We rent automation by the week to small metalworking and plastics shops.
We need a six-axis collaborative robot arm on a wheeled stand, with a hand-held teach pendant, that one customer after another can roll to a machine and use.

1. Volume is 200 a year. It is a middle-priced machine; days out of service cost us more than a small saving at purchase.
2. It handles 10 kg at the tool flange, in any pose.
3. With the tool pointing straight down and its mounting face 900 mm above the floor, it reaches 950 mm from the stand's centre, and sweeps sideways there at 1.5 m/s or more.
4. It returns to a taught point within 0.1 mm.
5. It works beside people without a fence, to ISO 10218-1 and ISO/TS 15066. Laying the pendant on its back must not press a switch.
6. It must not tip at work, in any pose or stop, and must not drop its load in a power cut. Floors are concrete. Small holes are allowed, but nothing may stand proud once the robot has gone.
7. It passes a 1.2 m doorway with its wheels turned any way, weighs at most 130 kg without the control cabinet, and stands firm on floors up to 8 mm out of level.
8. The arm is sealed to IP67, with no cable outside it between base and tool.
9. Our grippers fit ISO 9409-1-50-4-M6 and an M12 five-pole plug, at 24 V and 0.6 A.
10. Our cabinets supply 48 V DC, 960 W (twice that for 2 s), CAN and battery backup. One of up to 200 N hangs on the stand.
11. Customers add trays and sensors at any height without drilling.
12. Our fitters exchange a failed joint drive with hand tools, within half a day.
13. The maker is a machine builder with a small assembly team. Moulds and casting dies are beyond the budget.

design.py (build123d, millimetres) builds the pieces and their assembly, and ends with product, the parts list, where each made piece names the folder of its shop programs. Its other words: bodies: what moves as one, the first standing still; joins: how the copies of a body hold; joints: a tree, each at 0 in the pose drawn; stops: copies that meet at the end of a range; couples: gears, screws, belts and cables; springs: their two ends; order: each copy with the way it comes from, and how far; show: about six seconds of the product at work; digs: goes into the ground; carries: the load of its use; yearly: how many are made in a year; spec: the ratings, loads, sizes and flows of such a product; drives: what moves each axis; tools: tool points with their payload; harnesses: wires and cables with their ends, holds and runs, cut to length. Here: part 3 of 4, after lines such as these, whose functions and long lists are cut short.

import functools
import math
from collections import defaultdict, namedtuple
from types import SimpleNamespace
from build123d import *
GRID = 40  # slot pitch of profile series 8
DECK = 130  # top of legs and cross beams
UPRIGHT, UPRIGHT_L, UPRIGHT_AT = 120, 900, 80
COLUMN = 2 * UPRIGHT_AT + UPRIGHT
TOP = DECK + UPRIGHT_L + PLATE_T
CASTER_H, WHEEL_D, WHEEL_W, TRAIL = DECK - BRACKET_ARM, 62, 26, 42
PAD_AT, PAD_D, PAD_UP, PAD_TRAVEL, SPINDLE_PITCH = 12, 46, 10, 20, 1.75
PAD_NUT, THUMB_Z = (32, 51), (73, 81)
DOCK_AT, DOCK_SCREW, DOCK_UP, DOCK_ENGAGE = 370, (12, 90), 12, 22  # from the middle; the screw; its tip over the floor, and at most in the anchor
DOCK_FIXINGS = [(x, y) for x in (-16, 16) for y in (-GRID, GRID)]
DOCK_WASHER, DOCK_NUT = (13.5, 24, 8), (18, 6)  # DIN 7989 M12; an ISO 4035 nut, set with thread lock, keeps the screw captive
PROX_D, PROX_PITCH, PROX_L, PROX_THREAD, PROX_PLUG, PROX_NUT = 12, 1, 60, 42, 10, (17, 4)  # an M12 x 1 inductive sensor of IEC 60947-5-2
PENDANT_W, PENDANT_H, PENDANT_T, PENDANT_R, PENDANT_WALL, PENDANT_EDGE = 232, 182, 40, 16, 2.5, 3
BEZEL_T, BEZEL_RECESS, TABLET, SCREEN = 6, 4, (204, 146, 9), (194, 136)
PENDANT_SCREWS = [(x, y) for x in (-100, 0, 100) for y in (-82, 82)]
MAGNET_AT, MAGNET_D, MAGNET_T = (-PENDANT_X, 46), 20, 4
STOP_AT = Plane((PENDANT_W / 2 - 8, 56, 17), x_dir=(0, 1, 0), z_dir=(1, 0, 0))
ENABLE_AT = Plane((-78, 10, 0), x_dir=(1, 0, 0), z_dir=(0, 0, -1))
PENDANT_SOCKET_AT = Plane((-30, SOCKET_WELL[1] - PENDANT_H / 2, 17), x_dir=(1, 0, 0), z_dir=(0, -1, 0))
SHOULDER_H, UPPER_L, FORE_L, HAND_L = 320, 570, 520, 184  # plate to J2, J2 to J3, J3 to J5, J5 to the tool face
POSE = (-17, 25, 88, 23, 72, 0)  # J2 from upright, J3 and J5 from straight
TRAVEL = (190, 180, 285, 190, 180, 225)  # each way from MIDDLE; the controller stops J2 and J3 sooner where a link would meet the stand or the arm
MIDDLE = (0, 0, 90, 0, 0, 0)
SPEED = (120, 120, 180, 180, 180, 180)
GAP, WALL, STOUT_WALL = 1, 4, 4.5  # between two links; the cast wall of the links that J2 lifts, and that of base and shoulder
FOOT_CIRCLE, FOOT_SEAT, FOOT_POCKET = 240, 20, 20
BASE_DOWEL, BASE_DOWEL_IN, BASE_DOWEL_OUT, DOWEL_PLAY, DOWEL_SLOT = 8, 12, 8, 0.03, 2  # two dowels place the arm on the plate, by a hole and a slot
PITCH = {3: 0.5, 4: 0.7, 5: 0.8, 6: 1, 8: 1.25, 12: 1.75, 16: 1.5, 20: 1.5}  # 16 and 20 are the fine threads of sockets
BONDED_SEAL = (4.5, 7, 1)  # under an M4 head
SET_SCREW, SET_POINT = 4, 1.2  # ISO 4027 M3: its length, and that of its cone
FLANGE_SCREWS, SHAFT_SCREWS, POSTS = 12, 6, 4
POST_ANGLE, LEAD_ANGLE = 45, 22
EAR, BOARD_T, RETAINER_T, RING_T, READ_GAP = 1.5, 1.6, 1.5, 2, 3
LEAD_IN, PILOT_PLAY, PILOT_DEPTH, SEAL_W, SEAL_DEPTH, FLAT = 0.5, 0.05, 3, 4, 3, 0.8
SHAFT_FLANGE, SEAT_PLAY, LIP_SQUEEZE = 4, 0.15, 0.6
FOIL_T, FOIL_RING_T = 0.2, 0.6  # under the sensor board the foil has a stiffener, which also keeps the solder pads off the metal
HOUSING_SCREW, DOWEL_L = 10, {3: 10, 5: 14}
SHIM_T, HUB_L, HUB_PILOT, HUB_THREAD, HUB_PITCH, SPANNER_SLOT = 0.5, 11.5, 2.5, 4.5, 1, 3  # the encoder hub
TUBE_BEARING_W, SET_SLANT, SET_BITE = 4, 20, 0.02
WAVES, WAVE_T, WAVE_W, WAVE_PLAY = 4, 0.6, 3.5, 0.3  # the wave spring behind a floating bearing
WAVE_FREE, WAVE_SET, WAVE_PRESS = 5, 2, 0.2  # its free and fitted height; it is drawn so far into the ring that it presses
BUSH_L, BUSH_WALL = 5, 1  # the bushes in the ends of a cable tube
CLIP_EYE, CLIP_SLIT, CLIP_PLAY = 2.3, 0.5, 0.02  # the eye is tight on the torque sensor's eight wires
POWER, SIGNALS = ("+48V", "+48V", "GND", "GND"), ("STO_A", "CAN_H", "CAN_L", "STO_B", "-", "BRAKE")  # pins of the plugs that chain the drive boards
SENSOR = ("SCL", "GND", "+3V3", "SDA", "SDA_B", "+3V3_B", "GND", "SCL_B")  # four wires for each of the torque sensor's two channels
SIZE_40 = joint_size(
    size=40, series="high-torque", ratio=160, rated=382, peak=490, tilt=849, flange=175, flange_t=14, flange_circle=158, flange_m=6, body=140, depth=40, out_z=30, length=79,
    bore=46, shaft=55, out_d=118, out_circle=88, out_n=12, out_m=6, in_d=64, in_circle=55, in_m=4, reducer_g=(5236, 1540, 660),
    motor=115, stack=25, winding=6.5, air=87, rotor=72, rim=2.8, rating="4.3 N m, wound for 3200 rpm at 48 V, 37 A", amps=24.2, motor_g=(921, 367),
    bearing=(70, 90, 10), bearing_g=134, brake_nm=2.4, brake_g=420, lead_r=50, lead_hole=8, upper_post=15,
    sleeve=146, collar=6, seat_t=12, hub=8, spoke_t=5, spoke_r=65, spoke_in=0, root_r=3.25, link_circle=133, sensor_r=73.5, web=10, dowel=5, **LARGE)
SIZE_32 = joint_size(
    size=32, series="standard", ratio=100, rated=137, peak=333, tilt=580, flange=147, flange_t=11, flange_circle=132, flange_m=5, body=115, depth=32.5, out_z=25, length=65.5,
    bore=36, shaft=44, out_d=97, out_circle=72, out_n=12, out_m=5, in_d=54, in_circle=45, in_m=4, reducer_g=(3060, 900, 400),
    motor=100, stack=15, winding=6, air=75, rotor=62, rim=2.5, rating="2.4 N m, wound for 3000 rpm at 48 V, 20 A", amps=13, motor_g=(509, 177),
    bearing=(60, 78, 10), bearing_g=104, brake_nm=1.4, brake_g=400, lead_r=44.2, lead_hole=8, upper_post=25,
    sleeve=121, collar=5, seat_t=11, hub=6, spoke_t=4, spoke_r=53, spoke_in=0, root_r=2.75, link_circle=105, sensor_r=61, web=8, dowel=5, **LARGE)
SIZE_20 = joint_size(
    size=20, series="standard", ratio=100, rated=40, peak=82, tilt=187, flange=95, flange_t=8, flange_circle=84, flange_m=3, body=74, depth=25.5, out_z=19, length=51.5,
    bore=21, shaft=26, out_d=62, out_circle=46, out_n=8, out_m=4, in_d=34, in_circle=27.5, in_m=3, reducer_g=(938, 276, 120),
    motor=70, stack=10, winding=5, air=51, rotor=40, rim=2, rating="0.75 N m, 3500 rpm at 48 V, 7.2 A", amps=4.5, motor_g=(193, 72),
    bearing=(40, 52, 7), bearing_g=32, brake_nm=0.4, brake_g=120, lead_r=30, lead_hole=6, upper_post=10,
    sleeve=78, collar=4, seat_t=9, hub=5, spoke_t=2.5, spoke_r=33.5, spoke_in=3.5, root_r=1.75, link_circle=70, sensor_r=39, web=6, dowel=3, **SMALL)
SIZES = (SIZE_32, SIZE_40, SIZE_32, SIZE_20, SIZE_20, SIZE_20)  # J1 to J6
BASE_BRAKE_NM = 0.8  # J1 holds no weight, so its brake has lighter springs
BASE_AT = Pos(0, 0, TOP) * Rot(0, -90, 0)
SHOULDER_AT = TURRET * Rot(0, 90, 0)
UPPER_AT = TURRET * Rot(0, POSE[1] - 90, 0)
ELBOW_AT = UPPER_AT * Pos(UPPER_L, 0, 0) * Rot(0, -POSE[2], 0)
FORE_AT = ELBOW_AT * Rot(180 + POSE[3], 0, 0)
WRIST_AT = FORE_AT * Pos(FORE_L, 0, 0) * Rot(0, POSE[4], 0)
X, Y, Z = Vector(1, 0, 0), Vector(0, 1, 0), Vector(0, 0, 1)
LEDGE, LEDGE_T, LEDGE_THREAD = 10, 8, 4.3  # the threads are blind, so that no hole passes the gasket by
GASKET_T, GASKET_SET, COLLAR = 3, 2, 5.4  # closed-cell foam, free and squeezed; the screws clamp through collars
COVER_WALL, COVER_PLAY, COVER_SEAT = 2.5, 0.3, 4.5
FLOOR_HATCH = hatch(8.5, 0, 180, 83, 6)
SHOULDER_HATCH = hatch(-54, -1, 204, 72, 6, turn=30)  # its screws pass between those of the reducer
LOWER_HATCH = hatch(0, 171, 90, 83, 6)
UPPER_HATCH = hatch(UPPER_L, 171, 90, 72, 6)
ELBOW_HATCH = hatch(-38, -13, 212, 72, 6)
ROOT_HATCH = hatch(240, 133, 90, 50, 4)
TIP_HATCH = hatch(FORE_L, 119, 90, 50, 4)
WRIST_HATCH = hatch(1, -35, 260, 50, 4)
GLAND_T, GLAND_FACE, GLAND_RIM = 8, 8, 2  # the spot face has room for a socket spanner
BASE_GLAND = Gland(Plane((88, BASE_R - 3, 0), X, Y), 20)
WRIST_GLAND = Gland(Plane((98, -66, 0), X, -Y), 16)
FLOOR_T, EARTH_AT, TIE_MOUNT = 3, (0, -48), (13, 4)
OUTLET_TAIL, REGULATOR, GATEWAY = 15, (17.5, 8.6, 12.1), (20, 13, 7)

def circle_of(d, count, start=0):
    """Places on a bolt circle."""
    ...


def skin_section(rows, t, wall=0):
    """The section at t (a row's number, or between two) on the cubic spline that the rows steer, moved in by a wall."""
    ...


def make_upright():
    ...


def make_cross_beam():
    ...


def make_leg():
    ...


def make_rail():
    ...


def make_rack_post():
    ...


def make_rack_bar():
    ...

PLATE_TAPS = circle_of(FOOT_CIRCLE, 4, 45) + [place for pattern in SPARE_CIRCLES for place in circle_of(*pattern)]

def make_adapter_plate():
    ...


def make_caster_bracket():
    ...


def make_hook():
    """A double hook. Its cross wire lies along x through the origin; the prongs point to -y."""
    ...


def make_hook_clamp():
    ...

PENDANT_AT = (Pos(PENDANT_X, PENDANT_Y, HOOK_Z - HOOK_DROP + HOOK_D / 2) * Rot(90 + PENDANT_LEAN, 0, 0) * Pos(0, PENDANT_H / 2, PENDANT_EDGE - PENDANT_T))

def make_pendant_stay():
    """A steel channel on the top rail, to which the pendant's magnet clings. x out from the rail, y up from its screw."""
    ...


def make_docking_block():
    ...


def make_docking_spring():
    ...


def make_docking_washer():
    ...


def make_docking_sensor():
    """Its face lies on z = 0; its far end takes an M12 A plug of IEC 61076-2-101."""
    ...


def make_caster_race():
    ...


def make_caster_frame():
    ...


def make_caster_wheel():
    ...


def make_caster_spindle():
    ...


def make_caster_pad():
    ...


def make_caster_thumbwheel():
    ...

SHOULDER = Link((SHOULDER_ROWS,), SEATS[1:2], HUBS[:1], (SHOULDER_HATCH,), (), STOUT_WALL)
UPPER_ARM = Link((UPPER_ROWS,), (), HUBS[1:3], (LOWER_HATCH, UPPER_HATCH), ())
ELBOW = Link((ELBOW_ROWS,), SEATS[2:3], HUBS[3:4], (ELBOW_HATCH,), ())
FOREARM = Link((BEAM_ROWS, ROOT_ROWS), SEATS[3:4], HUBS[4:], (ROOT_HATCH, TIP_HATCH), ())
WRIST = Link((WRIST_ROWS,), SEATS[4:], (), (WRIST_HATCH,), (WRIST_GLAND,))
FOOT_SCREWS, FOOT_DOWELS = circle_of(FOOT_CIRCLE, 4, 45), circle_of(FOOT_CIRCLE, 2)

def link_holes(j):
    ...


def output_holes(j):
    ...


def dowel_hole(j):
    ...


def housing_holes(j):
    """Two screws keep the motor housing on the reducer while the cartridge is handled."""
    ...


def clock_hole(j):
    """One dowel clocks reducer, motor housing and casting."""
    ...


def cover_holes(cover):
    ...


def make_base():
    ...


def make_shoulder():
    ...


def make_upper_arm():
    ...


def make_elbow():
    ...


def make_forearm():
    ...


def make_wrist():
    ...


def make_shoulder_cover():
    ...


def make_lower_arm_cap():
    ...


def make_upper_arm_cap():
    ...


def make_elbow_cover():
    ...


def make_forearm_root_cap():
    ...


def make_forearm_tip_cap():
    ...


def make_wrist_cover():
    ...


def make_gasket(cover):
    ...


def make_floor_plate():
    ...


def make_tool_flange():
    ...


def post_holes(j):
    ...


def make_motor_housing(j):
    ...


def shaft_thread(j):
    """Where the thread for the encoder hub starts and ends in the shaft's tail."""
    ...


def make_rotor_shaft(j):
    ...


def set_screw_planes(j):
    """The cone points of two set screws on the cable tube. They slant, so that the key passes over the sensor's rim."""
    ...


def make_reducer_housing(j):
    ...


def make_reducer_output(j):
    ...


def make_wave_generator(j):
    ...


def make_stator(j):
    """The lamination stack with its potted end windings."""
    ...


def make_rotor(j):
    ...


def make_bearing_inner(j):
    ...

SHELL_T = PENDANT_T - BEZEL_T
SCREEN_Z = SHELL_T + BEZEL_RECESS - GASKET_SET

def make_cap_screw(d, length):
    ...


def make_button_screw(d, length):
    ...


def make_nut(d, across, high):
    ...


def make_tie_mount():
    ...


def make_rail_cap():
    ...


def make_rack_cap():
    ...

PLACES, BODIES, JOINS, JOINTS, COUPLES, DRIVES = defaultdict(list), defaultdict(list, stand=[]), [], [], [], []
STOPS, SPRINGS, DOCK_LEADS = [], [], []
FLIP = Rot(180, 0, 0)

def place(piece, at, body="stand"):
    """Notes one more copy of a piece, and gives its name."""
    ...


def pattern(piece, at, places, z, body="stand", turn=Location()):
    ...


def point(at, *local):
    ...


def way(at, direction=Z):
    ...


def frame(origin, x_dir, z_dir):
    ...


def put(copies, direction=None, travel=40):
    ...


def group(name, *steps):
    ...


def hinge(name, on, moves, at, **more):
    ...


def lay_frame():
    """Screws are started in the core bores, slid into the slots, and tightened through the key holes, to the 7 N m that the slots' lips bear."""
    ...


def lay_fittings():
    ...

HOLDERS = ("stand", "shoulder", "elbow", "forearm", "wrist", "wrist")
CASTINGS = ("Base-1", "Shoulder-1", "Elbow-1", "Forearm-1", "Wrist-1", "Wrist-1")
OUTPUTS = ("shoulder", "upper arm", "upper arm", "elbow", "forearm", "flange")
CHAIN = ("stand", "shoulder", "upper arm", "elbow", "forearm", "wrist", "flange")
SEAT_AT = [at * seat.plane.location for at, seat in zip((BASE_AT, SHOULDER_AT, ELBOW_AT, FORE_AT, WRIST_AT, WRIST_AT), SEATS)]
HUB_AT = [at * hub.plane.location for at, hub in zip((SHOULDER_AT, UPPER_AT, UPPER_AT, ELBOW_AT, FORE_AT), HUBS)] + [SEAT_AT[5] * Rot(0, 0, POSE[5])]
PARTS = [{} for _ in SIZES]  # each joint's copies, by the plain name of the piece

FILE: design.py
def lay_joint(k):
    """Builds joint k + 1 as a cartridge. Gives the steps that build and seat it, and those that screw the next link on."""
    j, name, at, out, parts = SIZES[k], f"J{k + 1}", SEAT_AT[k], HUB_AT[k], PARTS[k]
    fixed, rotor, output = HOLDERS[k], f"J{k + 1} rotor", OUTPUTS[k]
    front, rear, reach = way(at), way(at, -Z), j.link_z - j.retainer_z + 10
    for body, where, pieces in ((fixed, at, ("Reducer housing", "Motor housing", "Stator", "Bearing outer ring", "Brake magnet", "Lip seal")),
                                (rotor, at, ("Wave generator", "Rotor shaft", "Rotor", "Bearing inner ring", "Brake disc", "Encoder hub")),
                                (rotor, at * Pos(0, 0, j.ring_z), ("Motor encoder ring",)), (rotor, at * Pos(0, 0, j.shim_z), ("Encoder shim",)),
                                (output, out, ("Reducer output", "Torque sensor", "Gauge foil", "Cable tube"))):
        parts.update({piece: place(f"Base {piece.lower()}" if k == 0 and "Brake" in piece else f"{piece} {j.size}", where, body) for piece in pieces})
    retainer = at * Pos(0, 0, j.retainer_z) * FLIP
    for piece, where, body in (("drive board", at * Pos(0, 0, j.board_z) * FLIP, fixed), ("retaining plate", retainer, fixed), ("grommet", retainer, fixed),
                               ("tube bearing outer ring", at * Pos(0, 0, j.shim_z), rotor), ("tube bearing inner ring", out * Pos(0, 0, j.shim_z), output),
                               ("output encoder ring", out * Pos(0, 0, j.ring_z), output), ("sensor board", out * Pos(0, 0, j.hub_z + FOIL_RING_T), output),
                               ("lead clip", out * Pos(0, 0, j.boss_z), output), ("guard ring", out * Pos(0, 0, j.tail_z) * FLIP, output)):
        parts[piece.capitalize()] = place(f"{j.kind} {piece}", where, body)
    parts["Dowel"], = pattern(f"Link dowel {j.dowel}", out, dowel_hole(j), j.link_z - j.dowel - 3, output)
    parts["Clock dowel"], = pattern(f"Link dowel {j.dowel}", at, clock_hole(j), -(j.collar + DOWEL_L[j.dowel]) / 2, fixed)
    parts["Casting"] = CASTINGS[k]
    pads = [place("Gap pad", at * Rot(0, 0, turn) * Pos(0, 0, j.land_z) * FLIP, fixed) for turn in (0, 180) if j.cooled]
    JOINS.extend([pad, parts["Motor housing"], "glue"] for pad in pads)
    JOINS.extend([parts[a], parts[b], how] for a, b, how in (
        ("Stator", "Motor housing", "glue"), ("Rotor", "Rotor shaft", "glue"), ("Bearing inner ring", "Rotor shaft", "press" if j.pressed else "glue"),
        ("Motor encoder ring", "Encoder hub", "glue"), ("Output encoder ring", "Cable tube", "glue"),
        ("Tube bearing outer ring", "Encoder hub", "glue"), ("Tube bearing inner ring", "Cable tube", "glue"), ("Gauge foil", "Torque sensor", "glue"),
        ("Sensor board", "Gauge foil", "solder"), ("Dowel", "Torque sensor", "press"), ("Clock dowel", "Motor housing", "press"), ("Lip seal", "Casting", "glue"),
        ("Lead clip", "Cable tube", "glue"), ("Guard ring", "Cable tube", "press"), ("Grommet", "Retaining plate", "snap")))
    turned_round = 1 if fixed == CHAIN[k] else -1  # J3 to J5 ride in the link that they move
    angle = POSE[k] - MIDDLE[k]
    hinge(name, CHAIN[k], CHAIN[k + 1], axis := at * FLIP if k in (2, 3) else at, range=[-TRAVEL[k] - angle, TRAVEL[k] - angle])
    hinge(rotor, fixed, rotor, axis)
    COUPLES.append({"follows": rotor, "drive": name, "ratio": -j.ratio * turned_round, "between": [parts["Wave generator"], parts["Reducer output"]], "unit": True})
    DRIVES.append({"joint": name, "by": [parts["Stator"], parts["Rotor"]], "rated": j.rated, "peak": j.peak, "speed": SPEED[k], "brake": True})

    def fit(*pieces, by=None, travel=40):
        return put([parts[piece] for piece in pieces], by, travel)

    posts, bearing = post_holes(j), ("Bearing outer ring", "Bearing inner ring")
    shaft, motor = [fit("Rotor shaft"), fit("Rotor", by=rear, travel=80)], [fit("Motor housing"), fit("Clock dowel", by=front)]
    shaft_on = [put(f"@{name} shaft", rear, reach),
                put(pattern(f"Shaft screw M{j.in_m}", at, circle_of(j.in_circle, SHAFT_SCREWS), j.input_z - SHAFT_FLANGE, rotor, FLIP), rear, 80)]
    motor_on = [put(f"@{name} motor", rear, reach), put(pattern("Housing screw", at, housing_holes(j), j.sunk_z, fixed), front)]
    if j.pressed:  # shaft, magnets and bearing go in and come out through the bearing's bore, on a mandrel
        shaft.append(fit(*bearing, by=rear))
        drive = [*motor_on, *shaft_on, put(place(f"Wave spring {j.size}", at, fixed), rear)]
    else:
        motor.append(fit(*bearing, by=front, travel=reach))
        JOINS.append([parts["Bearing outer ring"], parts["Motor housing"], "glue"])
        drive = [*shaft_on, *motor_on]
    cartridge = [
        group(f"{name} shaft", *shaft),
        group(f"{name} motor", *motor, fit("Stator", by=front, travel=reach)),
        group(f"{name} gauges", fit("Gauge foil"), fit("Sensor board", by=front)),
        group(f"{name} sensor", fit("Torque sensor"), fit("Dowel", by=front), put(f"@{name} gauges", front)),
        group(f"{name} encoder", fit("Encoder hub"), fit("Motor encoder ring", by=rear), fit("Tube bearing outer ring", "Tube bearing inner ring", by=rear),
              fit("Cable tube", by=rear, travel=reach), fit("Output encoder ring", by=rear), fit("Guard ring", by=rear), fit("Encoder shim", by=front, travel=reach)),
        group(f"{name} retainer", fit("Retaining plate"), fit("Grommet", by=rear)),
        group(f"{name} cartridge", fit("Reducer housing", "Reducer output", "Wave generator"), *drive,
              fit("Brake magnet", "Brake disc", by=rear), put(pattern(f"Post {j.post}", at, posts, j.back_z - EAR, fixed, FLIP), rear),
              put(f"@{name} sensor", front), put(pattern(f"Sensor screw M{j.out_m}", out, output_holes(j), j.hub_z, output), front),
              put(f"@{name} encoder", rear, reach),
              *(put(place("Tube screw", tip * Pos(0, 0, SET_SCREW), output), way(tip)) for tip in (out * plane.location for plane in set_screw_planes(j))),
              *(put(pad, rear) for pad in pads), fit("Drive board", by=rear),
              put(pattern("Board screw", at, posts[1:3], j.tail_z, fixed, FLIP), rear),
              put(pattern(f"Post {j.upper_post}", at, posts[::3], j.tail_z, fixed, FLIP), rear), put(f"@{name} retainer", rear),
              put(last := pattern("Board screw", at, posts[::3], j.retainer_z - RETAINER_T, fixed, FLIP), rear), fit("Lead clip", by=front)),
        put(f"@{name} cartridge", front, reach),
        put(pattern(f"Reducer screw M{j.flange_m}", at, circle_of(j.flange_circle, FLANGE_SCREWS), j.flange_t, fixed), front, 60),
        fit("Lip seal", by=front)]
    parts["Last screw"] = last[-1]
    screw_on = []
    if output == "flange":  # these screws come from outside, so they are sealed
        seals = pattern("Bonded seal", out, link_holes(j), j.link_z + j.web, output)
        screws = pattern(f"Link screw M{j.out_m}", out, link_holes(j), j.link_z + j.web + BONDED_SEAL[2], output)
        screw_on += [put(seals, front), put(screws, front)]
    else:
        for side in (1, -1):  # through the link's opening, and aside into their holes
            screws = pattern(f"Link screw M{j.out_m}", out, [(x, y) for x, y in link_holes(j) if x * side > 0], j.link_z + j.web, output)
            screw_on.append({"put": screws, "path": [way(out, Z * (2 * j.web + 2)), way(out, X * -4 * side), way(out, Z * 240)]})
    parts["Link screw"] = screws[-1]
    return cartridge, screw_on


def lay_cover(piece, link_at, cover, body, seat=COVER_SEAT):
    at = link_at * cover.plane.location
    lid = [pattern("Floor spacer", at, cover_holes(cover), 0), piece] if cover is FLOOR_HATCH else [place(piece, at, body)]
    return [put(copies, way(at)) for copies in (place(f"Gasket {2 * cover.r}", at, body), *lid, pattern("Cover screw", at, cover_holes(cover), seat, body))]


def on_wall(link, t, glue=0.1, side=False):
    """A place inside a link's back wall, or its side wall, looking into the link."""
    sections = [skin_section(link.rows[0], t + step, link.wall + glue) for step in (-0.01, 0, 0.01)]
    before, spot, after = ((a + b) / 2 + Z * half if side else a if link is FOREARM else b for a, b, half, _ in sections)
    return frame(spot, after - before, (after - before).cross(sections[1][0] - sections[1][1] if side else Z))


def stick(piece, body, link_at, at, *moves):
    """Bonds a piece inside a link, by a hand that reaches in through an opening."""
    JOINS.append([copy := place(piece, link_at * at, body), f"{body.capitalize()}-1", "glue"])
    return {"put": [copy], "path": [way(link_at, move) for move in moves]}


def lay_tie_mount(name, body, link_at, at, cover):
    """It is lifted off the wall to just under the opening's ledge, and taken out through its middle."""
    out, across = cover.plane.z_dir, cover.plane.origin - at.position
    step = stick("Tie mount", body, link_at, at, Y * (across.Y - (LEDGE_T + 2) * out.Y), X * across.X, out * 60)
    TIES[name] = {"tie": step["put"][0], "at": point(link_at * at, 0, 0, TIE_MOUNT[1] + 3), "along": way(link_at * at, X)}
    return step


FLOOR_AT = BASE_AT * FLOOR_HATCH.plane.location * Pos(0, 0, GASKET_SET)
INLET_AT, OUTLET_AT = BASE_AT * BASE_GLAND.plane.location, WRIST_AT * WRIST_GLAND.plane.location
REGULATOR_AT, GATEWAY_AT, TIES = on_wall(WRIST, 2.35, 0.2), on_wall(WRIST, 2.1, 0.4, side=True), {}


def lay_arm():
    seat, screw_on = zip(*(lay_joint(k) for k in range(6)))
    out = [way(at) for at in SEAT_AT]
    back = [way(at, -Z) for at in SEAT_AT]
    earth = FLOOR_AT * Pos(*EARTH_AT)
    return [
        group("inlet", put(place("Base socket", INLET_AT))),
        group("outlet", put(place("Tool socket", OUTLET_AT, "wrist")), put(place("Socket cap", OUTLET_AT * Pos(0, 0, 4), "wrist"), way(OUTLET_AT))),
        group("floor", put(place("Floor plate", FLOOR_AT)), put(place("Bonded seal", earth * Pos(0, 0, FLOOR_T)), -Z),
              put(place("Earth screw", earth * Pos(0, 0, FLOOR_T + BONDED_SEAL[2])), -Z), put(place("Earth nut", earth * FLIP), Z)),
        group("forearm", put(place("Forearm", FORE_AT, "forearm")), lay_tie_mount("J5", "forearm", FORE_AT, on_wall(FOREARM, 4.1), ROOT_HATCH), *seat[3]),
        group("upper arm", put(place("Upper arm", UPPER_AT, "upper arm")),
              *(lay_tie_mount(name, "upper arm", UPPER_AT, on_wall(UPPER_ARM, t), cover)
                for name, t, cover in (("upper arm", 5.7, LOWER_HATCH), ("J2", 4.65, LOWER_HATCH), ("J3", 6.9, UPPER_HATCH)))),
        group("elbow", put(place("Elbow", ELBOW_AT, "elbow")), lay_tie_mount("J4", "elbow", ELBOW_AT, on_wall(ELBOW, 1.55, 0.2), ELBOW_HATCH),
              put("@forearm", back[3]), *screw_on[3], *seat[2]),
        group("wrist", put(place("Wrist", WRIST_AT, "wrist")), stick("Tool regulator", "wrist", WRIST_AT, REGULATOR_AT, Y * 55, X * 150),
              stick("Tool gateway", "wrist", WRIST_AT, GATEWAY_AT, Z * -55, X * 150),
              put("@outlet", way(OUTLET_AT)), *seat[5], put(place("Tool flange", HUB_AT[5], "flange"), out[5]), *screw_on[5], *seat[4]),
        group("arm", put(place("Base", BASE_AT)), put("@inlet", way(INLET_AT)), *seat[0], put(place("Shoulder", SHOULDER_AT, "shoulder"), out[0]), *screw_on[0],
              lay_tie_mount("J1", "shoulder", SHOULDER_AT, on_wall(SHOULDER, 1.45, 0.2), SHOULDER_HATCH), *seat[1],
              put("@upper arm", out[1]), *screw_on[1], put("@elbow", back[2]), *screw_on[2], put("@wrist", back[4]), *screw_on[4],
              *lay_cover("Wrist cover", WRIST_AT, WRIST_HATCH, "wrist"), *lay_cover("Forearm tip cap", FORE_AT, TIP_HATCH, "forearm"),
              *lay_cover("Forearm root cap", FORE_AT, ROOT_HATCH, "forearm"), *lay_cover("Elbow cover", ELBOW_AT, ELBOW_HATCH, "elbow"),
              *lay_cover("Upper arm cap", UPPER_AT, UPPER_HATCH, "upper arm"), *lay_cover("Lower arm cap", UPPER_AT, LOWER_HATCH, "upper arm"),
              *lay_cover("Shoulder cover", SHOULDER_AT, SHOULDER_HATCH, "shoulder"), *lay_cover("@floor", BASE_AT, FLOOR_HATCH, "stand", GASKET_SET + FLOOR_T)),
        put("@arm", Z), *({"put": [place("Foot screw", Pos(x, y, TOP + FOOT_SEAT))], "path": [[0, 0, 70], [x, y, 0]]} for x, y in FOOT_SCREWS)]


STOP, ENABLE, PENDANT_SOCKET = (PENDANT_AT * plane.location for plane in (STOP_AT, ENABLE_AT, PENDANT_SOCKET_AT))


def lay_pendant():
    front, rear = way(PENDANT_AT), way(PENDANT_AT, -Z)
    steps = [put(place("Pendant shell", PENDANT_AT)), put(place("Pendant magnet", PENDANT_AT * Pos(*MAGNET_AT)), rear)]
    for name, at in (("Emergency stop", STOP), ("Enabling switch", ENABLE), ("Pendant socket", PENDANT_SOCKET)):
        copies = [place(name, at)]
        if at is not PENDANT_SOCKET:
            copies.append(place(f"{name} button", at, name.lower()))
            hinge(name.lower(), "stand", name.lower(), at, type="slide", range=[-4, 0], holds_by=copies if at is STOP else "hand")
        nut = place("Panel nut" if at is PENDANT_SOCKET else "Switch nut", at * Pos(0, 0, -PENDANT_WALL) * FLIP)
        steps += [put(copies, way(at)), put(nut, way(at, -Z), 25)]
    steps += [put(place("Tablet", PENDANT_AT), front), put(place("Screen gasket", PENDANT_AT * Pos(0, 0, SCREEN_Z)), front), put(place("Pendant bezel", PENDANT_AT), front),
              put(pattern("Pendant screw", PENDANT_AT, PENDANT_SCREWS, SHELL_T - 8, turn=FLIP), rear)]
    JOINS.extend([["Screen gasket-1", "Tablet-1", "glue"], ["Pendant magnet-1", "Pendant shell-1", "glue"], ["Pendant magnet-1", "Pendant stay-1", "magnet"]])
    return [group("pendant", *steps), put("@pendant", (Z - Y).normalized(), 80)]


ORDER = lay_frame() + lay_fittings() + lay_arm() + lay_pendant()

# ---------------------------------------------------------------- wiring
# The controller stands in a cabinet of its own; its cables end at the base's socket and at the pendant's.
# Rails: +48V from the controller, which has the brake chopper and a slow 20 A breaker, chained from board to board on two wires a pole.
#   The breaker passes 40 A for 2 s; J2 and J3 take 35 A for 1.5 s when both lift the rated load at full speed. A slow 10 A fuse on J3's board guards the thinner wires beyond it.
#   A regulator in the wrist, behind a slow 1 A fuse on J6's board, makes +24V, 0.7 A, for the tool. Each board makes +3V3 twice, once for each channel.
#   BRAKE (48 V, 1 A, fused in the controller) feeds all brake coils. They are pulled in one after the other and held at half their current, 0.73 A in all at most;
#   a switched diode carries that current between the pulses, and the 24 V clamp only when the brake closes.
# There is no mains in the arm. Its earth is a functional one, and reaches the base through the floor plate's screws and spacers.
# Stop: emergency stop and enabling switch, two contacts each, work the controller's safety relays. The drives ramp down, BRAKE opens, and only when the brakes hold,
#   0.1 s later, STO_A (24 V, all gate drivers) and STO_B (24 V, their enable inputs) open. Each board reads both lines back.
#   When the mains fails or the breaker trips, the controller's battery keeps CAN, BRAKE and both STO lines up, and the drives ramp down on what their motors give back.
# Dock: each docking sensor takes 24 V, 0.1 A, from the controller, and gives two outputs to its safe inputs. The leads leave the column at the back, under the base's socket.
# Watch: a second processor on each board has its own encoder head, torque bridge and CAN transceiver, and takes gate drive and brake current away without the first.
# Release: a key on the controller puts its battery on BRAKE alone, while the enabling switch is held; that wakes the boards, and frees the joint that is picked on the pendant.
# Each joint: motor on J3 of its board (three half bridges; 25 A or 5 A r.m.s.), its Pt1000 on J9, brake on J4 (low-side switch), the torque sensor's board on J5 (I2C, twice);
#   both encoders are read by heads under the board. Commands come by CAN, which ends in 120 ohm at the controller and in the wrist's gateway. The tool has a bus of its own.
# CAN, each Ethernet pair, and each I2C line with a supply wire are twisted to pairs. Where nothing moves, these are laid up with the other wires.
# Across a joint the pairs and the other wires, all of extra fine strands in PTFE, lie loose side by side with slack, so that they wind round each other and no lay tightens.
# Each cartridge gets its lead on the bench, and is calibrated with it. From the grommet on, the bus is free as far as a tie in the next link, the sensor's wires as far as the lead clip.
BUS_AMPS = (20, 19, 14, 8, 6, 3.5)  # steady, into J1 to J6
COLOURS = {"+48V": "red", "GND": "black", "STO_A": "orange", "STO_B": "violet", "BRAKE": "brown", "CAN_H": "yellow", "CAN_L": "green", "TOOL_H": "white", "TOOL_L": "blue",
           "+3V3": "red", "SCL": "white", "SDA": "blue", "+3V3_B": "orange", "SCL_B": "yellow", "SDA_B": "green", "TOOL_48V": "red", "+24V": "pink", "TOOL_0V": "black",
           "U": "brown", "V": "grey", "W": "blue", "COIL": "white", "T_MOTOR": "white"}
FREE = {  # lengths between plugs and holds
    "stator Large": 40, "motor Large": 65, "winding Large": 30, "brake Large": 50, "stator Small": 32, "motor Small": 42, "winding Small": 30, "brake Small": 45,
    "gauges 40": 26, "tube 40": 186, "sensor 40": 45, "power 40": 65, "signals 40": 50,
    "gauges 32": 25, "tube 32": 170, "sensor 32": 52, "power 32": 63, "signals 32": 56,
    "gauges 20": 19, "tube 20": 119, "sensor 20": 36, "power 20": 50, "signals 20": 45,
    "J1": 295, "J2": 335, "J3": 375, "J4": 242, "J5": 351,
    "base power": 145, "base signals": 130, "earth": 190, "shoulder power": 85, "shoulder signals": 90, "elbow power": 100, "elbow signals": 85,
    "pair J2": 45, "upper arm": 146, "pair J3": 60, "pair J5": 75, "forearm power": 160, "forearm signals": 170, "wrist power": 80, "wrist signals": 85,
    "tool power": 50, "tool signals": 55, "regulator": 55, "outlet": 75, "gateway": 65, "stop": 100, "dab": 85, "enable": 110, "tablet": 80,
    "dock plug": 122, "dock gap": 186, "dock tail": 82}


def conductor(net, start, end, gauge, amps):
    return [net, start, end, f"AWG{gauge} PTFE flex {COLOURS.get(net, 'grey')}", amps]


def plug(k, ref, **more):
    return {"board": PARTS[k]["Drive board"], "ref": ref, **more}


def terminal(copy, by, at, count, circle, out=Z, first=1):
    """Wires that end side by side, on a circle about the z axis of a place."""
    return {"on": copy, "by": by, "at": point(at, 0, 0, 0), "out": way(at, out), "pins": {str(n): point(at, x, y, 0) for n, (x, y) in enumerate(circle_of(circle, count), first)}}


def led(at, *places):
    return [point(at, *place) for place in places]


def arch(k, start, end, high):
    """Two points of a loop over a drive board."""
    return led(SEAT_AT[k], *((start[0] + (end[0] - start[0]) * share, start[1] + (end[1] - start[1]) * share, SIZES[k].tail_z - high) for share in (0.2, 0.8)))


def twisted(*via):
    return {"via": list(via), "cover": "twisted"}


def leads(k):
    """The leads that motor and brake come with, through the board's notches; their housings go on afterwards."""
    j, at, parts = SIZES[k], SEAT_AT[k], PARTS[k]
    phases, (notch, brake_notch) = "UVW" * j.strands, circle_of(2 * j.notch_r + j.lead_hole + 1, 2, LEAD_ANGLE)
    motor = {
        "name": f"J{k + 1} motor", "after": parts["Last screw"],
        "ends": {"unit": terminal(parts["Stator"], "lead", at * Rot(0, 0, LEAD_ANGLE) * Pos(j.lead_r, 0, j.stack_z - j.winding), len(phases) + 2, 2.3 * j.strands, -Z),
                 "plug": plug(k, "J3", fitted_in_place=True), "heat": plug(k, "J9", fitted_in_place=True)},
        "holds": {"notch": {"at": point(at, *notch, j.tail_z - 2), "along": way(at)}},
        "runs": [["unit", FREE[f"stator {j.kind}"], "notch", FREE[f"motor {j.kind}"], *arch(k, notch, j.plugs["motor"], j.motor_loop), "plug"],
                 ["notch", FREE[f"winding {j.kind}"], *arch(k, notch, j.plugs["winding"], 14), "heat"]],
        "wires": [*(conductor(net, f"unit.{n}", f"plug.{n}", j.lead_gauge, j.amps / j.strands) for n, net in enumerate(phases, 1)),
                  *(conductor(net, f"unit.{len(phases) + n}", f"heat.{n}", 30, 0.002) for n, net in enumerate(("T_MOTOR", "GND"), 1))]}
    brake = {
        "name": f"J{k + 1} brake", "after": parts["Last screw"],
        "ends": {"unit": terminal(parts["Brake magnet"], "lead", at * Rot(0, 0, LEAD_ANGLE + 180) * Pos(j.brake_r - 1, 0, j.brake_z), 2, 1, -Z),
                 "plug": plug(k, "J4", fitted_in_place=True)},
        "runs": [["unit", FREE[f"brake {j.kind}"], point(at, *brake_notch, j.tail_z), *arch(k, brake_notch, j.plugs["brake"], 15), "plug"]],
        "wires": [conductor(net, f"unit.{n}", f"plug.{n}", 26, 0.21) for n, net in enumerate(("BRAKE", "COIL"), 1)]}
    return [motor, brake]


def bus_plugs(k, side, power=None, **more):
    """The two plugs by which the bus comes into a board, or goes out."""
    refs = {"in": ("J1", "J6"), "out": (power or "J2", "J7")}[side]
    return {f"{name} {side}": plug(k, ref, keyed="black housing in, white out", **more) | ({"amps": 13} if name == "power" and SIZES[k].kind == "Large" and not power else {})
            for name, ref in zip(("power", "signals"), refs)}  # the Mini-Fit plugs have high-current contacts


def bus_wires(k, start, end):
    """The wires that feed joint k + 1. An end is a board's pair of plugs (in, out), or one housing that has all pins."""
    pins = [(net, name, pin) for name, nets in (("power", POWER), ("signals", SIGNALS)) for pin, net in enumerate(nets, 1) if net != "-"]
    sizes = dict.fromkeys(POWER, (SIZES[k].lead_gauge, BUS_AMPS[k] / 2)) | {"BRAKE": (26, round(0.16 * (6 - k), 2))}
    return [conductor(net, *(f"{name} {side}.{pin}" if side in ("in", "out") else f"{side}.{n}" for side in (start, end)), *sizes.get(net, (26, 0.1)))
            for n, (net, name, pin) in enumerate(pins, 1)]


def joint_lead(k, side=None, *way_to_tie):
    """The lead through joint k + 1: the torque sensor's wires, and the bus from one side of its board to the tie in the next link."""
    j, at, out, parts = SIZES[k], SEAT_AT[k], HUB_AT[k], PARTS[k]
    over, aside = led(out, (4 - j.sensor_board_r, 0, j.link_z + 2), (-j.eye_r - 1.5, 0, j.link_z + 2.5)), -j.bundle if side else 0
    lead = {"name": f"J{k + 1} lead", "after": parts["Last screw"],
            "ends": {"gauges": {"board": parts["Sensor board"], "ref": "J1"}, "sensor": plug(k, "J5")},
            "holds": {"clip": {"by": parts["Lead clip"], "at": point(out, -j.eye_r, 0, j.boss_z - BUSH_L / 2), "along": way(out), "after": parts["Lead clip"]},
                      "grommet": {"by": parts["Grommet"], "at": point(at, 0, 0, j.retainer_z - RETAINER_T / 2), "along": way(at)}},
            "runs": [["gauges", FREE[f"gauges {j.size}"], *over, "clip", FREE[f"tube {j.size}"], *led(out, (aside, 0, 0), (aside, 0, j.tail_z)), "grommet"],
                     twisted("grommet", FREE[f"sensor {j.size}"], *arch(k, (0, 0), j.plugs["sensor"], j.upper_post + 10), "sensor")],
            "wires": [conductor(net, f"gauges.{pin}", f"sensor.{pin}", 30, 0.02) for pin, net in enumerate(SENSOR, 1)]}
    if side:
        lead["ends"] |= bus_plugs(k, side)
        lead["holds"]["tie"] = TIES[f"J{k + 1}"] | {"after": LINKED[k]}
        lead["runs"] += [["grommet", FREE[f"J{k + 1}"], point(out, CLIP_EYE, 0, j.link_z), *way_to_tie, "tie"],
                         *(twisted("grommet", FREE[f"{name} {j.size}"], *arch(k, (0, 0), j.plugs[f"{name} {side}"], high), f"{name} {side}")
                           for name, high in (("power", j.power_loop), ("signals", j.upper_post + 10)))]
    return lead


def inline(by, body, at, first, second):
    """A plug pair that lies in a link, within reach of a cover. The first harness leaves it toward -x."""
    for harness, other, side in ((first, second, -1), (second, first, 1)):
        harness["ends"]["pair"] = {"by": by, "body": body, "at": point(at, 0, 0, 0), "out": way(at, X * side), "row": way(at), "mates": f"{other['name']}.pair", "after": LINKED[4]}
        harness["ends"]["pair"] |= {"amps": 13} if by.startswith("Mini") else {}


LINKED = (TIES["J1"]["tie"], *(PARTS[k]["Link screw"] for k in (1, 2, 3, 4)))  # from these steps on, each joint's lead can be tied


def arm_wiring():
    inlet = terminal("Base socket-1", "solder", INLET_AT * Pos(0, 0, -GLAND_T), 10, 11, -Z)
    earth = {"on": "Earth screw-1", "by": "ring M4", "at": point(FLOOR_AT, *EARTH_AT, 0), "out": way(FLOOR_AT, X), "row": way(FLOOR_AT, -Z)}
    base = {"name": "Base", "after": LINKED[4], "ends": {"inlet": inlet | {"after": "Base socket-1"}, "earth": earth, **bus_plugs(0, "in")},  # the socket is wired before it goes in
            "runs": [twisted("inlet", FREE["base power"], *led(SEAT_AT[0], (-69, 8, -88), (-60, 30, -122), (-15, 38, -138)), "power in"),
                     twisted("inlet", FREE["base signals"], *led(SEAT_AT[0], (-69, 2, -88), (-58, 14, -118), (-12, 24, -124)), "signals in"),
                     ["inlet", FREE["earth"], *led(SEAT_AT[0], (-70, -8, -92)), point(FLOOR_AT, EARTH_AT[0] + 35, EARTH_AT[1] + 5, -15), "earth"]],
            "wires": [*bus_wires(0, "inlet", "in"), ["PE", "inlet.10", "earth.1", "AWG16 PTFE flex green-yellow"]]}
    through = [joint_lead(0, "out", *led(SHOULDER_AT, (86, -20, 0), (80, -62, 0))), joint_lead(1, "out", *led(UPPER_AT, (20, 154, 0), (80, 156, 0))),
               joint_lead(2, "in", *led(UPPER_AT, (UPPER_L - 20, 146, 0), (UPPER_L - 75, 152, 0))), joint_lead(3, "in", *led(ELBOW_AT, (82, -15, 0), (72, -60, 0))),
               joint_lead(4, "in", *led(FORE_AT, (FORE_L - 12, 107, 0), (FORE_L - 55, 106, 0))), joint_lead(5)]
    through[0]["ends"] |= bus_plugs(1, "in", after=PARTS[1]["Lip seal"])
    through[3]["ends"] |= bus_plugs(2, "out", "J8", after=PARTS[2]["Lip seal"])
    for lead, name, k, side, power in ((through[0], "shoulder", 1, "in", "power in"), (through[3], "elbow", 2, "out", "fused out")):
        for end, spot, high in (("power", power, 36), ("signals", f"signals {side}", 30)):
            lead["runs"].append(twisted("tie", FREE[f"{name} {end}"], point(SEAT_AT[k], *SIZES[k].plugs[spot], SIZES[k].tail_z - high), f"{end} {side}"))
    forearm = {"name": "Forearm", "after": PARTS[3]["Last screw"], "ends": bus_plugs(3, "out"), "wires": [],
               "runs": [twisted(f"{end} out", FREE[f"forearm {end}"], *led(FORE_AT, (250, 15, 24), (212, 85, 8)), "pair") for end in ("power", "signals")]}
    inline("Mini-Fit 2x5", "upper arm", UPPER_AT * Pos(180, 176, 0), through[1], through[2])
    inline("Micro-Fit 2x5", "forearm", FORE_AT * Pos(245, 114, 0), forearm, through[4])
    through[2]["holds"]["second tie"] = TIES["upper arm"] | {"after": LINKED[2]}
    for k, *ties in ((1, "tie"), (2, "tie", FREE["upper arm"], "second tie"), (4, "tie")):
        through[k]["runs"].append(twisted(*ties, FREE[f"pair J{k + 1}"], "pair"))
    for harness, k, start, end in ((through[0], 1, "out", "in"), (through[1], 2, "out", "pair"), (through[2], 2, "pair", "in"), (through[3], 3, "out", "in"),
                                   (forearm, 4, "out", "pair"), (through[4], 4, "pair", "in")):
        harness["wires"] += [["FUSED>+48V" if k == 3 and net == "+48V" else net, *rest] for net, *rest in bus_wires(k, start, end)]
    ends = bus_plugs(4, "out", after=PARTS[4]["Lip seal"]) | bus_plugs(5, "in")
    wrist = [{"name": f"Wrist {name}", "after": PARTS[5]["Last screw"], "ends": {end: ends[end] for end in (f"{name} out", f"{name} in")},
              "runs": [twisted(f"{name} out", FREE[f"wrist {name}"], *led(WRIST_AT, *places), f"{name} in")],
              "wires": [wire for wire in bus_wires(5, "out", "in") if wire[1].startswith(name)]}
             for name, places in (("power", ((8, -42, -29), (22, -32, -31), (29, -14, -36))), ("signals", ((10, -34, -20), (36, -26, -14), (43, -8, -20))))]
    return [harness for k in range(6) for harness in leads(k)] + [base, *through, forearm, *wrist]


def tool_wiring():
    """Socket, regulator and gateway are soldered before the cartridges go in."""
    def module(copy, at, size, count, side):
        return terminal(copy, "solder", WRIST_AT * at * Pos(0, side * size[1] / 2, size[2] - 3) * Rot(-90 * side, 0, 0), count, 3) | {"after": "@outlet"}

    outlet = terminal("Tool socket-1", "solder", OUTLET_AT * Pos(0, 0, -OUTLET_TAIL), 4, 5.5, -Z, first=2)  # pins as in CiA 303
    return {"name": "Tool", "after": PARTS[5]["Link screw"],
            "ends": {**bus_plugs(5, "out", "J8"), "outlet": outlet | {"after": "@outlet"}, "regulator": module("Tool regulator-1", REGULATOR_AT, REGULATOR, 4, 1),
                     "gateway": module("Tool gateway-1", GATEWAY_AT, GATEWAY, 6, -1)},
            "holds": {"branch": {"at": point(WRIST_AT, 50, -33, 40), "along": way(WRIST_AT, X)}},
            "runs": [["power out", FREE["tool power"], point(WRIST_AT, 34, -12, 37), "branch", FREE["regulator"], point(WRIST_AT, 67, -49, 24), "regulator"],
                     twisted("signals out", FREE["tool signals"], point(WRIST_AT, 41, -16, 28), "branch", FREE["outlet"], point(WRIST_AT, 92, -41, 18), "outlet"),
                     twisted("branch", FREE["gateway"], point(WRIST_AT, 85, -26, 50), "gateway")],
            "wires": [conductor("TOOL_48V", "power out.1", "regulator.1", 22, 0.4), conductor("GND", "power out.2", "regulator.2", 22, 0.4),
                      conductor("+24V", "regulator.3", "outlet.2", 24, 0.7), conductor("TOOL_0V", "regulator.4", "outlet.3", 24, 0.7),
                      conductor("+24V", "regulator.3", "gateway.1", 26, 0.03), conductor("TOOL_0V", "regulator.4", "gateway.2", 26, 0.03),
                      conductor("CAN_H", "signals out.2", "gateway.3", 26, 0.1), conductor("CAN_L", "signals out.3", "gateway.4", 26, 0.1),
                      conductor("TOOL_H", "gateway.5", "outlet.4", 26, 0.1), conductor("TOOL_L", "gateway.6", "outlet.5", 26, 0.1)]}


def pendant_wiring():
    ends = {"socket": terminal("Pendant socket-1", "solder", PENDANT_SOCKET * Pos(0, 0, -GLAND_T), 14, 8, -Z),
            "stop": terminal("Emergency stop-1", "solder", STOP * Pos(0, 0, -24), 4, 8, -Z),
            "enable": terminal("Enabling switch-1", "solder", ENABLE * Pos(7.5, 0, -18) * Rot(0, 90, 0), 4, 3),
            "tablet": terminal("Tablet-1", "lead", PENDANT_AT * Pos(20, -40, SCREEN_Z - TABLET[2]), 6, 2, -Z)}
    nets = {"stop": ("STOP_A1", "STOP_A2", "STOP_B1", "STOP_B2"), "enable": ("ENABLE_A1", "ENABLE_A2", "ENABLE_B1", "ENABLE_B2"),
            "tablet": ("+24V", "0V", "TX+", "TX-", "RX+", "RX-")}
    ways = {"stop": ("dab", FREE["dab"]), "enable": led(PENDANT_AT, (-32, -25, 17), (-48, 7, 17)), "tablet": led(PENDANT_AT, (-22, -48, 14), (12, -40, 13))}
    dab = {"by": "glue", "on": "Pendant shell-1", "at": point(PENDANT_AT, 18, 12, PENDANT_WALL + 1.3), "along": way(PENDANT_AT, (X + Y).normalized())}
    pins = [(net, f"{end}.{n}") for end, names in nets.items() for n, net in enumerate(names, 1)]
    return {"name": "Pendant", "after": "Panel nut-1", "ends": ends, "holds": {"dab": dab}, "runs": [twisted("socket", FREE[end], *via, end) for end, via in ways.items()],
            "wires": [conductor(net, f"socket.{n}", pin, 26, 0.45 if "V" in net else 0.02) for n, (net, pin) in enumerate(pins, 1)]}


def dock_wiring(name, side, sensor, socket, ties):
    holds = {hold: {"tie": tie, "at": point(at, 0, 0, TIE_MOUNT[1] + 3), "along": way(at, X)} for hold, (tie, at) in zip(("gap", "column"), ties)}
    ends = {"sensor": {"on": sensor, "by": "M12 4", "at": point(socket, 0, 0, 0), "out": way(socket)},
            "controller": {"by": "open", "at": [side * GRID / 4, COLUMN / 2, holds["column"]["at"][2]], "out": [0, -1, 0]}}
    cores = (("+24V", "brown"), ("DOCKED_B", "white"), ("0V", "blue"), ("DOCKED_A", "black"))
    return {"name": name.capitalize(), "after": f"Dock fixing screw-{2 * len(DOCK_FIXINGS)}", "ends": ends, "holds": holds,
            "runs": [["sensor", FREE["dock plug"], "gap", FREE["dock gap"], [side * UPRIGHT_AT, 7, DECK - 24], [side * GRID / 2, 11, DECK + 4], "column", FREE["dock tail"], "controller"]],
            "cables": [{"kind": "4x0.25 PUR cable", "d": 4.3, "from": "sensor", "to": "controller",
                        "cores": [[net, str(n), str(n), colour, 0.1] for n, (net, colour) in enumerate(cores, 1)]}]}


HARNESSES = [*arm_wiring(), tool_wiring(), pendant_wiring(), *(dock_wiring(*lead) for lead in DOCK_LEADS)]

# ---------------------------------------------------------------- list of pieces
CAP_SCREWS = {
    "Plate screw": (8, 35), "Foot screw": (8, 35), "Docking screw": DOCK_SCREW, "Rack fixing screw": (4, 25), "Board screw": (3, 6), "Housing screw": (3, HOUSING_SCREW),
    "Shaft screw M3": (3, 8), "Shaft screw M4": (4, 8), "Sensor screw M4": (4, 10), "Sensor screw M5": (5, 12), "Sensor screw M6": (6, 16),
    "Reducer screw M3": (3, 20), "Reducer screw M5": (5, 25), "Reducer screw M6": (6, 30), "Link screw M4": (4, 12), "Link screw M5": (5, 16), "Link screw M6": (6, 20)}
BUTTON_SCREWS = {"Profile screw": (8, 20), "Bracket screw": (8, 35), "Rail screw": (6, 14), "Hook screw": (6, 18), "Stay screw": (6, 12), "Rack corner screw": (5, 12),
                 "Cover screw": (3, 8), "Earth screw": (4, 10), "Dock fixing screw": (6, 18)}
CYAN, SILVER = "#a6ecf6 paint", "#cfcdc8 anodised aluminium"


def made(material, finish, *names):
    return {name: {"folder": name.lower().replace(" ", "_"), "material": material, "finish": finish} for name in names}


def bought(name, material, finish, grams, threads=None):
    return {"bought": name, "material": material, "finish": finish, "grams": grams} | ({"threads": threads} if threads else {})


def threads(d, z0, z1, places=((0, 0),), male=False, pitch=None):
    return [{"male": male, "d": d, "pitch": pitch or PITCH[d], "from": [x, y, z0], "to": [x, y, z1]} for x, y in places]


def brake_pieces(j, torque, finish="blackened steel"):
    """Magnet and disc."""
    brake = f"spring-applied hollow-shaft brake {torque} N m, 48 V 10 W, bore {j.bearing[0]}"
    return bought(brake, "steel", finish, 0.95 * j.brake_g), bought(brake, "steel", "grey steel", 0.05 * j.brake_g)

def joint_pieces(j):
    """Reducers, bearings and motor frames are stock sizes; the two fast windings, the brakes, encoder rings, foils and seals are ordered to these sizes."""
    reducer = f"strain wave reducer, hollow unit {j.size}, {j.ratio} to 1, {j.rated} N m, bore {j.bore}, {j.series} series, output on crossed rollers for {j.tilt} N m of tilt"
    motor = f"frameless torque motor {j.motor} x {j.stack}, bore {j.rotor}, {j.rating}, Pt1000 in the winding"
    bearing = "thin section bearing {} x {} x {}, radial, sealed, clearance {}".format(*j.bearing, "C4" if j.pressed else "CN")
    tube_bearing = "thin section bearing {} x {} x {}, radial, shielded, clearance C3".format(*j.tube_bearing, TUBE_BEARING_W)
    sized = {
        "Reducer housing": bought(reducer, "alloy steel", "grey steel", j.reducer_g[0]),
        "Reducer output": bought(reducer, "bearing steel", "bright steel", j.reducer_g[1], threads(j.out_m, j.out_z, j.out_z - 1.5 * j.out_m, output_holes(j))),
        "Wave generator": bought(reducer, "alloy steel", "bright steel", j.reducer_g[2], threads(j.in_m, j.input_z, j.input_z + 4.5, circle_of(j.in_circle, SHAFT_SCREWS))),
        "Stator": bought(motor, "laminated silicon steel", "copper", j.motor_g[0]),
        "Rotor": bought(motor, "steel ring with neodymium magnets", "nickel", j.motor_g[1]),
        "Bearing inner ring": bought(bearing, "bearing steel", "bright steel", j.bearing_g / 2),
        "Bearing outer ring": bought(bearing, "bearing steel", "bright steel", j.bearing_g / 2),
        **dict(zip(("Brake magnet", "Brake disc"), brake_pieces(j, j.brake_nm))),
        "Motor encoder ring": bought(f"magnetic encoder ring {2 * j.track_r}, bore {j.ring_seat}, axial, 17 bit", "steel", "blackened steel",
                                     round(0.04 * (j.track_r ** 2 - j.ring_seat ** 2 / 4))),
        "Gauge foil": bought(f"two strain gauge full bridges on one foil, 350 ohm, {round(2 * j.dish_r)} across", "polyimide", "#c8862a plastic", 1),
        "Lip seal": bought(f"axial lip seal {j.flange + 1} x {j.flange + 1 + 2 * SEAL_W} x {SEAL_DEPTH + GAP + LIP_SQUEEZE}, NBR", "rubber NBR", "black rubber", round(j.flange / 22))}
    if j.pressed:
        spring = f"wave spring washer for a bearing bore of {j.bearing[1]}, {WAVE_W} x {WAVE_T}, {WAVES} waves, free {WAVE_FREE}, fitted {WAVE_SET}"
        sized["Wave spring"] = bought(spring, "spring steel", "blackened steel", round(j.bearing[1] / 20)) | {"flexible": True}
    shared = {
        "output encoder ring": bought(f"magnetic encoder ring {2 * j.out_track_r}, bore {j.tube}, axial, absolute 19 bit", "steel", "blackened steel",
                                      round(0.04 * (j.out_track_r ** 2 - j.tube ** 2 / 4))),
        "grommet": bought(f"slit rubber grommet, bore {j.bundle}", "rubber NBR", "black rubber", 1),
        **{f"tube bearing {side} ring": bought(tube_bearing, "bearing steel", "bright steel", 0.14 * j.tube_bearing[0]) for side in ("inner", "outer")},
        "guard ring": bought(f"rubber edge bush {j.tube_bore}", "rubber NBR", "black rubber", 1)}
    pieces = {**{f"{name} {j.size}": entry for name, entry in sized.items()}, **{f"{j.kind} {name}": entry for name, entry in shared.items()},
              **made("aluminium 6061-T6", "aluminium", f"Motor housing {j.size}", f"Cable tube {j.size}", f"Encoder hub {j.size}"),
              **made("alloy steel 42CrMo4", "bright steel", f"Rotor shaft {j.size}"), **made(j.sensor_metal, j.sensor_finish, f"Torque sensor {j.size}"),
              **made("stainless steel 304", "bright steel", f"Encoder shim {j.size}"), **made("FR4", "green", f"{j.kind} drive board", f"{j.kind} sensor board"),
              **made("aluminium 5052-H32", "aluminium", f"{j.kind} retaining plate"), **made("PA12", "white plastic", f"{j.kind} lead clip")}
    pieces[f"Rotor shaft {j.size}"]["threads"] = threads(j.thread, *shaft_thread(j), pitch=HUB_PITCH)
    pieces[f"Encoder hub {j.size}"]["threads"] = threads(j.thread, j.ring_z + HUB_L - HUB_THREAD, j.ring_z + HUB_L, male=True, pitch=HUB_PITCH)
    return pieces


CASTER = "levelling caster 62, 280 kg, M12 centre fixing"
STOP_SWITCH, ENABLE_SWITCH = "emergency stop button 16 mm, 24 mm head, twist release, 2 NC, 24 V 1 A", "three-position enabling switch 16 mm, 2 contacts, 24 V 1 A"
PIECES = {
    **made("aluminium 6063-T6", SILVER, "Cross beam", "Upright", "Leg", "Rail", "Rack bar", "Rack post", "Hook clamp"),
    **made("aluminium 6061-T6", "#dadada anodised aluminium", "Caster bracket", "Docking block"),
    **made("stainless steel 304", "bright steel", "Docking spring"),
    **made("aluminium 7075-T6", SILVER, "Adapter plate"),
    **made("spring steel", "black paint", "Hook"),
    **made("mild steel S235", "zinc steel", "Pendant stay"),
    **made("aluminium A356", CYAN, "Base", "Shoulder", "Upper arm", "Elbow", "Forearm", "Wrist"),
    **made("aluminium 7075-T6", CYAN, "Tool flange"),
    **made("PA12", CYAN, "Shoulder cover", "Lower arm cap", "Upper arm cap", "Elbow cover", "Forearm root cap", "Forearm tip cap", "Wrist cover",
           "Pendant shell", "Pendant bezel"),
    **made("aluminium 5052-H32", "aluminium", "Floor plate"),
    **made("foam", "black rubber", "Gasket 166", "Gasket 144", "Gasket 100", "Screen gasket"),  # closed-cell EPDM
    **made("silicone", "grey rubber", "Gap pad"),  # filled, 3 W/m K, tacky on one side
    **joint_pieces(SIZE_40), **joint_pieces(SIZE_32), **joint_pieces(SIZE_20),
    **dict(zip(("Base brake magnet", "Base brake disc"), brake_pieces(SIZE_32, BASE_BRAKE_NM, "zinc steel"))),  # bright, to tell it from J3's
    "Caster race": bought(CASTER, "steel", "zinc steel", 230, threads(12, CASTER_H, CASTER_H - 18)),
    "Caster frame": bought(CASTER, "aluminium", "#dcdcdc paint", 430, threads(12, *PAD_NUT, [(PAD_AT, 0)])),
    "Caster wheel": bought(CASTER, "PA6", "black plastic", 85),
    "Caster spindle": bought(CASTER, "steel", "blackened steel", 110, threads(12, PAD_NUT[0], THUMB_Z[0], male=True)),
    "Caster pad": bought(CASTER, "rubber NBR", "black rubber", 25),
    "Caster thumbwheel": bought(CASTER, "ABS", "#d8423c plastic", 14),
    "Docking washer": bought("thick washer DIN 7989 M12, {} x {} x {}".format(*DOCK_WASHER), "mild steel", "zinc steel", 19),
    "Docking stop nut": {"bought": f"ISO4035 M{DOCK_SCREW[0]}", "finish": "zinc steel"},
    "Docking sensor": bought("inductive safety sensor M12, flush, range 4 mm, two outputs, 24 V, plug M12, IP67", "brass", "nickel", 28,
                             threads(PROX_D, 0, PROX_THREAD, male=True, pitch=PROX_PITCH)),
    "Docking sensor nut": bought("panel nut M12 x 1", "brass", "nickel", 4.6, threads(PROX_D, 0, PROX_NUT[1], pitch=PROX_PITCH)),
    "Tie mount": bought("cable tie mount 13 x 13, for bonding with epoxy", "PA6", "white plastic", 0.4),
    "Rail cap": bought("profile end cap 40 x 16", "PA6-GF30", "grey plastic", 2),
    "Rack cap": bought("profile end cap 20 x 20", "PA6-GF30", "light grey plastic", 1),
    "Base socket": bought("M23 hybrid panel socket, 4 power pins 28 A, earth pin and 8 signal pins, M20 thread, IP67", "brass", "nickel", 60, threads(20, 0, -GLAND_T, male=True)),
    "Tool socket": bought("M12 A panel socket, 5 pins, 60 V 4 A, M16 thread, IP67 under a plug or cap", "brass", "nickel", 21,
                          threads(16, 0, -OUTLET_TAIL, male=True) + threads(12, 4, -5, pitch=1)),
    "Socket cap": bought("M12 sealing cap for a female socket, IP67", "PA6", "black plastic", 1, threads(12, 0, -6, male=True, pitch=1)),
    "Pendant socket": bought("M12 A panel socket, 17 pins, 30 V 1.5 A, M16 thread, IP67", "brass", "nickel", 18, threads(16, 0, -GLAND_T, male=True)),
    "Tablet": bought("touch panel computer 9 inch, 24 V 10 W, Ethernet, in its plastic case", "PC", "#86d8e2 plastic", 480),
    "Pendant magnet": {"bought": f"MAGNET {MAGNET_D}x{MAGNET_T}"},
    "Emergency stop": bought(STOP_SWITCH, "PA6", "yellow plastic", 14, threads(16, 0, -10, male=True, pitch=1)),
    "Emergency stop button": bought(STOP_SWITCH, "PA6", "red plastic", 6),
    "Enabling switch": bought(ENABLE_SWITCH, "PA6", "black plastic", 12, threads(16, 0, -10, male=True, pitch=1)),
    "Enabling switch button": bought(ENABLE_SWITCH, "PA6", "grey plastic", 2),
    "Panel nut": bought("panel nut M16 x 1.5", "brass", "nickel", 3, threads(16, 0, 3)),
    "Switch nut": bought("panel nut M16 x 1", "PA6", "grey plastic", 1, threads(16, 0, 3, pitch=1)),
    "Bonded seal": bought("bonded seal M4, {} x {} x {}, nitrile".format(*BONDED_SEAL), "steel", "zinc steel", 0.2),
    "Floor spacer": bought(f"aluminium round spacer M3 x {GASKET_SET}, plain, outside 5", "aluminium", "aluminium", 0.1),
    "Tool regulator": bought("potted step-down regulator, 33 to 72 V in, 24 V 0.7 A out, short-circuit proof", "PBT", "black plastic", 6),
    "Tool gateway": bought("potted CAN bridge module, two isolated ports with 120 ohm each, proof against 60 V, 24 V 0.5 W", "PBT", "black plastic", 4),
    "Earth nut": {"bought": "ISO4032 M4"},
    "Pendant screw": {"bought": "TAPPING 2.9x9.5"},
    "Caster screw": {"bought": "ISO10642 M12x45", "finish": "zinc steel"},
    "Tube screw": bought(f"set screw with cone point, ISO 4027 M3 x {SET_SCREW}", "alloy steel", "blackened steel", 0.12, threads(3, 0, SET_POINT - SET_SCREW, male=True)),
    "Bracket dowel": {"bought": "ISO2338 8x24"}, "Base dowel": {"bought": f"ISO2338 {BASE_DOWEL}x{BASE_DOWEL_IN + BASE_DOWEL_OUT}"},
    **{f"Link dowel {d}": {"bought": f"ISO2338 {d}x{length}"} for d, length in DOWEL_L.items()},
    **{f"Slot nut M{d}": bought(f"T-slot nut for profile, slot 8, M{d}, drop-in with ball, steel", "mild steel", "zinc steel", 14, threads(d, 1.2, -6.4)) for d in (4, 6)},
    **{f"Post {n}": bought(f"male-female hexagon standoff M3 x {n} + 6, 5.5 across flats, brass", "brass", "brass", n / 4.5,
                           threads(3, 0, -6, male=True) + threads(3, n, n - 6)) for n in (10, 15, 20, 25)},
    **{name: {"bought": "ISO4762 M{}x{}".format(*size), "finish": "zinc steel"} for name, size in CAP_SCREWS.items()},
    **{name: {"bought": "ISO7380 M{}x{}".format(*size), "finish": "zinc steel"} for name, size in BUTTON_SCREWS.items()}}


def copies_of(name, piece):
    return [at * piece for at in PLACES[name]]


if __name__ == "__main__":
    assembly = Compound(children=[
        *copies_of("Cross beam", make_cross_beam()),  # Cross beam
        *copies_of("Upright", make_upright()),  # Upright
        *copies_of("Leg", make_leg()),  # Leg
        *copies_of("Caster bracket", make_caster_bracket()),  # Caster bracket
        *copies_of("Caster race", make_caster_race()),  # Caster race
        *copies_of("Caster frame", make_caster_frame()),  # Caster frame
        *copies_of("Caster wheel", make_caster_wheel()),  # Caster wheel
        *copies_of("Caster spindle", make_caster_spindle()),  # Caster spindle
        *copies_of("Caster pad", make_caster_pad()),  # Caster pad
        *copies_of("Caster thumbwheel", make_caster_thumbwheel()),  # Caster thumbwheel
        *copies_of("Docking block", make_docking_block()),  # Docking block
        *copies_of("Docking spring", make_docking_spring()),  # Docking spring
        *copies_of("Docking washer", make_docking_washer()),  # Docking washer
        *copies_of("Docking screw", make_cap_screw(*DOCK_SCREW)),  # Docking screw
        *copies_of("Docking stop nut", make_nut(DOCK_SCREW[0], *DOCK_NUT)),  # Docking stop nut
        *copies_of("Docking sensor", make_docking_sensor()),  # Docking sensor
        *copies_of("Docking sensor nut", make_nut(PROX_D, *PROX_NUT)),  # Docking sensor nut
        *copies_of("Dock fixing screw", make_button_screw(*BUTTON_SCREWS["Dock fixing screw"])),  # Dock fixing screw
        *copies_of("Adapter plate", make_adapter_plate()),  # Adapter plate
        *copies_of("Rail", make_rail()),  # Rail
        *copies_of("Rail cap", make_rail_cap()),  # Rail cap
        *copies_of("Tie mount", make_tie_mount()),  # Tie mount
        *copies_of("Rack bar", make_rack_bar()),  # Rack bar
        *copies_of("Rack post", make_rack_post()),  # Rack post
        *copies_of("Rack cap", make_rack_cap()),  # Rack cap
        *copies_of("Hook", make_hook()),  # Hook
        *copies_of("Hook clamp", make_hook_clamp()),  # Hook clamp
        *copies_of("Pendant stay", make_pendant_stay()),  # Pendant stay
        *copies_of("Base", make_base()),  # Base
        *copies_of("Shoulder", make_shoulder()),  # Shoulder
        *copies_of("Upper arm", make_upper_arm()),  # Upper arm
        *copies_of("Elbow", make_elbow()),  # Elbow
        *copies_of("Forearm", make_forearm()),  # Forearm
        *copies_of("Wrist", make_wrist()),  # Wrist
        *copies_of("Tool flange", make_tool_flange()),  # Tool flange
        *copies_of("Shoulder cover", make_shoulder_cover()),  # Shoulder cover
        *copies_of("Lower arm cap", make_lower_arm_cap()),  # Lower arm cap
        *copies_of("Upper arm cap", make_upper_arm_cap()),  # Upper arm cap
        *copies_of("Elbow cover", make_elbow_cover()),  # Elbow cover
        *copies_of("Forearm root cap", make_forearm_root_cap()),  # Forearm root cap
        *copies_of("Forearm tip cap", make_forearm_tip_cap()),  # Forearm tip cap
        *copies_of("Wrist cover", make_wrist_cover()),  # Wrist cover
        *copies_of("Floor plate", make_floor_plate()),  # Floor plate
        *copies_of("Gasket 166", make_gasket(LOWER_HATCH)),  # Gasket 166
        *copies_of("Gasket 144", make_gasket(UPPER_HATCH)),  # Gasket 144
        *copies_of("Gasket 100", make_gasket(TIP_HATCH)),  # Gasket 100
        *copies_of("Reducer housing 40", make_reducer_housing(SIZE_40)),  # Reducer housing 40
        *copies_of("Reducer housing 32", make_reducer_housing(SIZE_32)),  # Reducer housing 32
        *copies_of("Reducer housing 20", make_reducer_housing(SIZE_20)),  # Reducer housing 20
        *copies_of("Reducer output 40", make_reducer_output(SIZE_40)),  # Reducer output 40
        *copies_of("Reducer output 32", make_reducer_output(SIZE_32)),  # Reducer output 32
        *copies_of("Reducer output 20", make_reducer_output(SIZE_20)),  # Reducer output 20
        *copies_of("Wave generator 40", make_wave_generator(SIZE_40)),  # Wave generator 40
        *copies_of("Wave generator 32", make_wave_generator(SIZE_32)),  # Wave generator 32
        *copies_of("Wave generator 20", make_wave_generator(SIZE_20)),  # Wave generator 20
        *copies_of("Motor housing 40", make_motor_housing(SIZE_40)),  # Motor housing 40
        *copies_of("Motor housing 32", make_motor_housing(SIZE_32)),  # Motor housing 32
        *copies_of("Motor housing 20", make_motor_housing(SIZE_20)),  # Motor housing 20
        *copies_of("Stator 40", make_stator(SIZE_40)),  # Stator 40
        *copies_of("Stator 32", make_stator(SIZE_32)),  # Stator 32
        *copies_of("Stator 20", make_stator(SIZE_20)),  # Stator 20
        *copies_of("Rotor 40", make_rotor(SIZE_40)),  # Rotor 40
        *copies_of("Rotor 32", make_rotor(SIZE_32)),  # Rotor 32
        *copies_of("Rotor 20", make_rotor(SIZE_20)),  # Rotor 20
        *copies_of("Rotor shaft 40", make_rotor_shaft(SIZE_40)),  # Rotor shaft 40
        *copies_of("Rotor shaft 32", make_rotor_shaft(SIZE_32)),  # Rotor shaft 32
        *copies_of("Rotor shaft 20", make_rotor_shaft(SIZE_20)),  # Rotor shaft 20
        *copies_of("Bearing inner ring 40", make_bearing_inner(SIZE_40)),  # Bearing inner ring 40
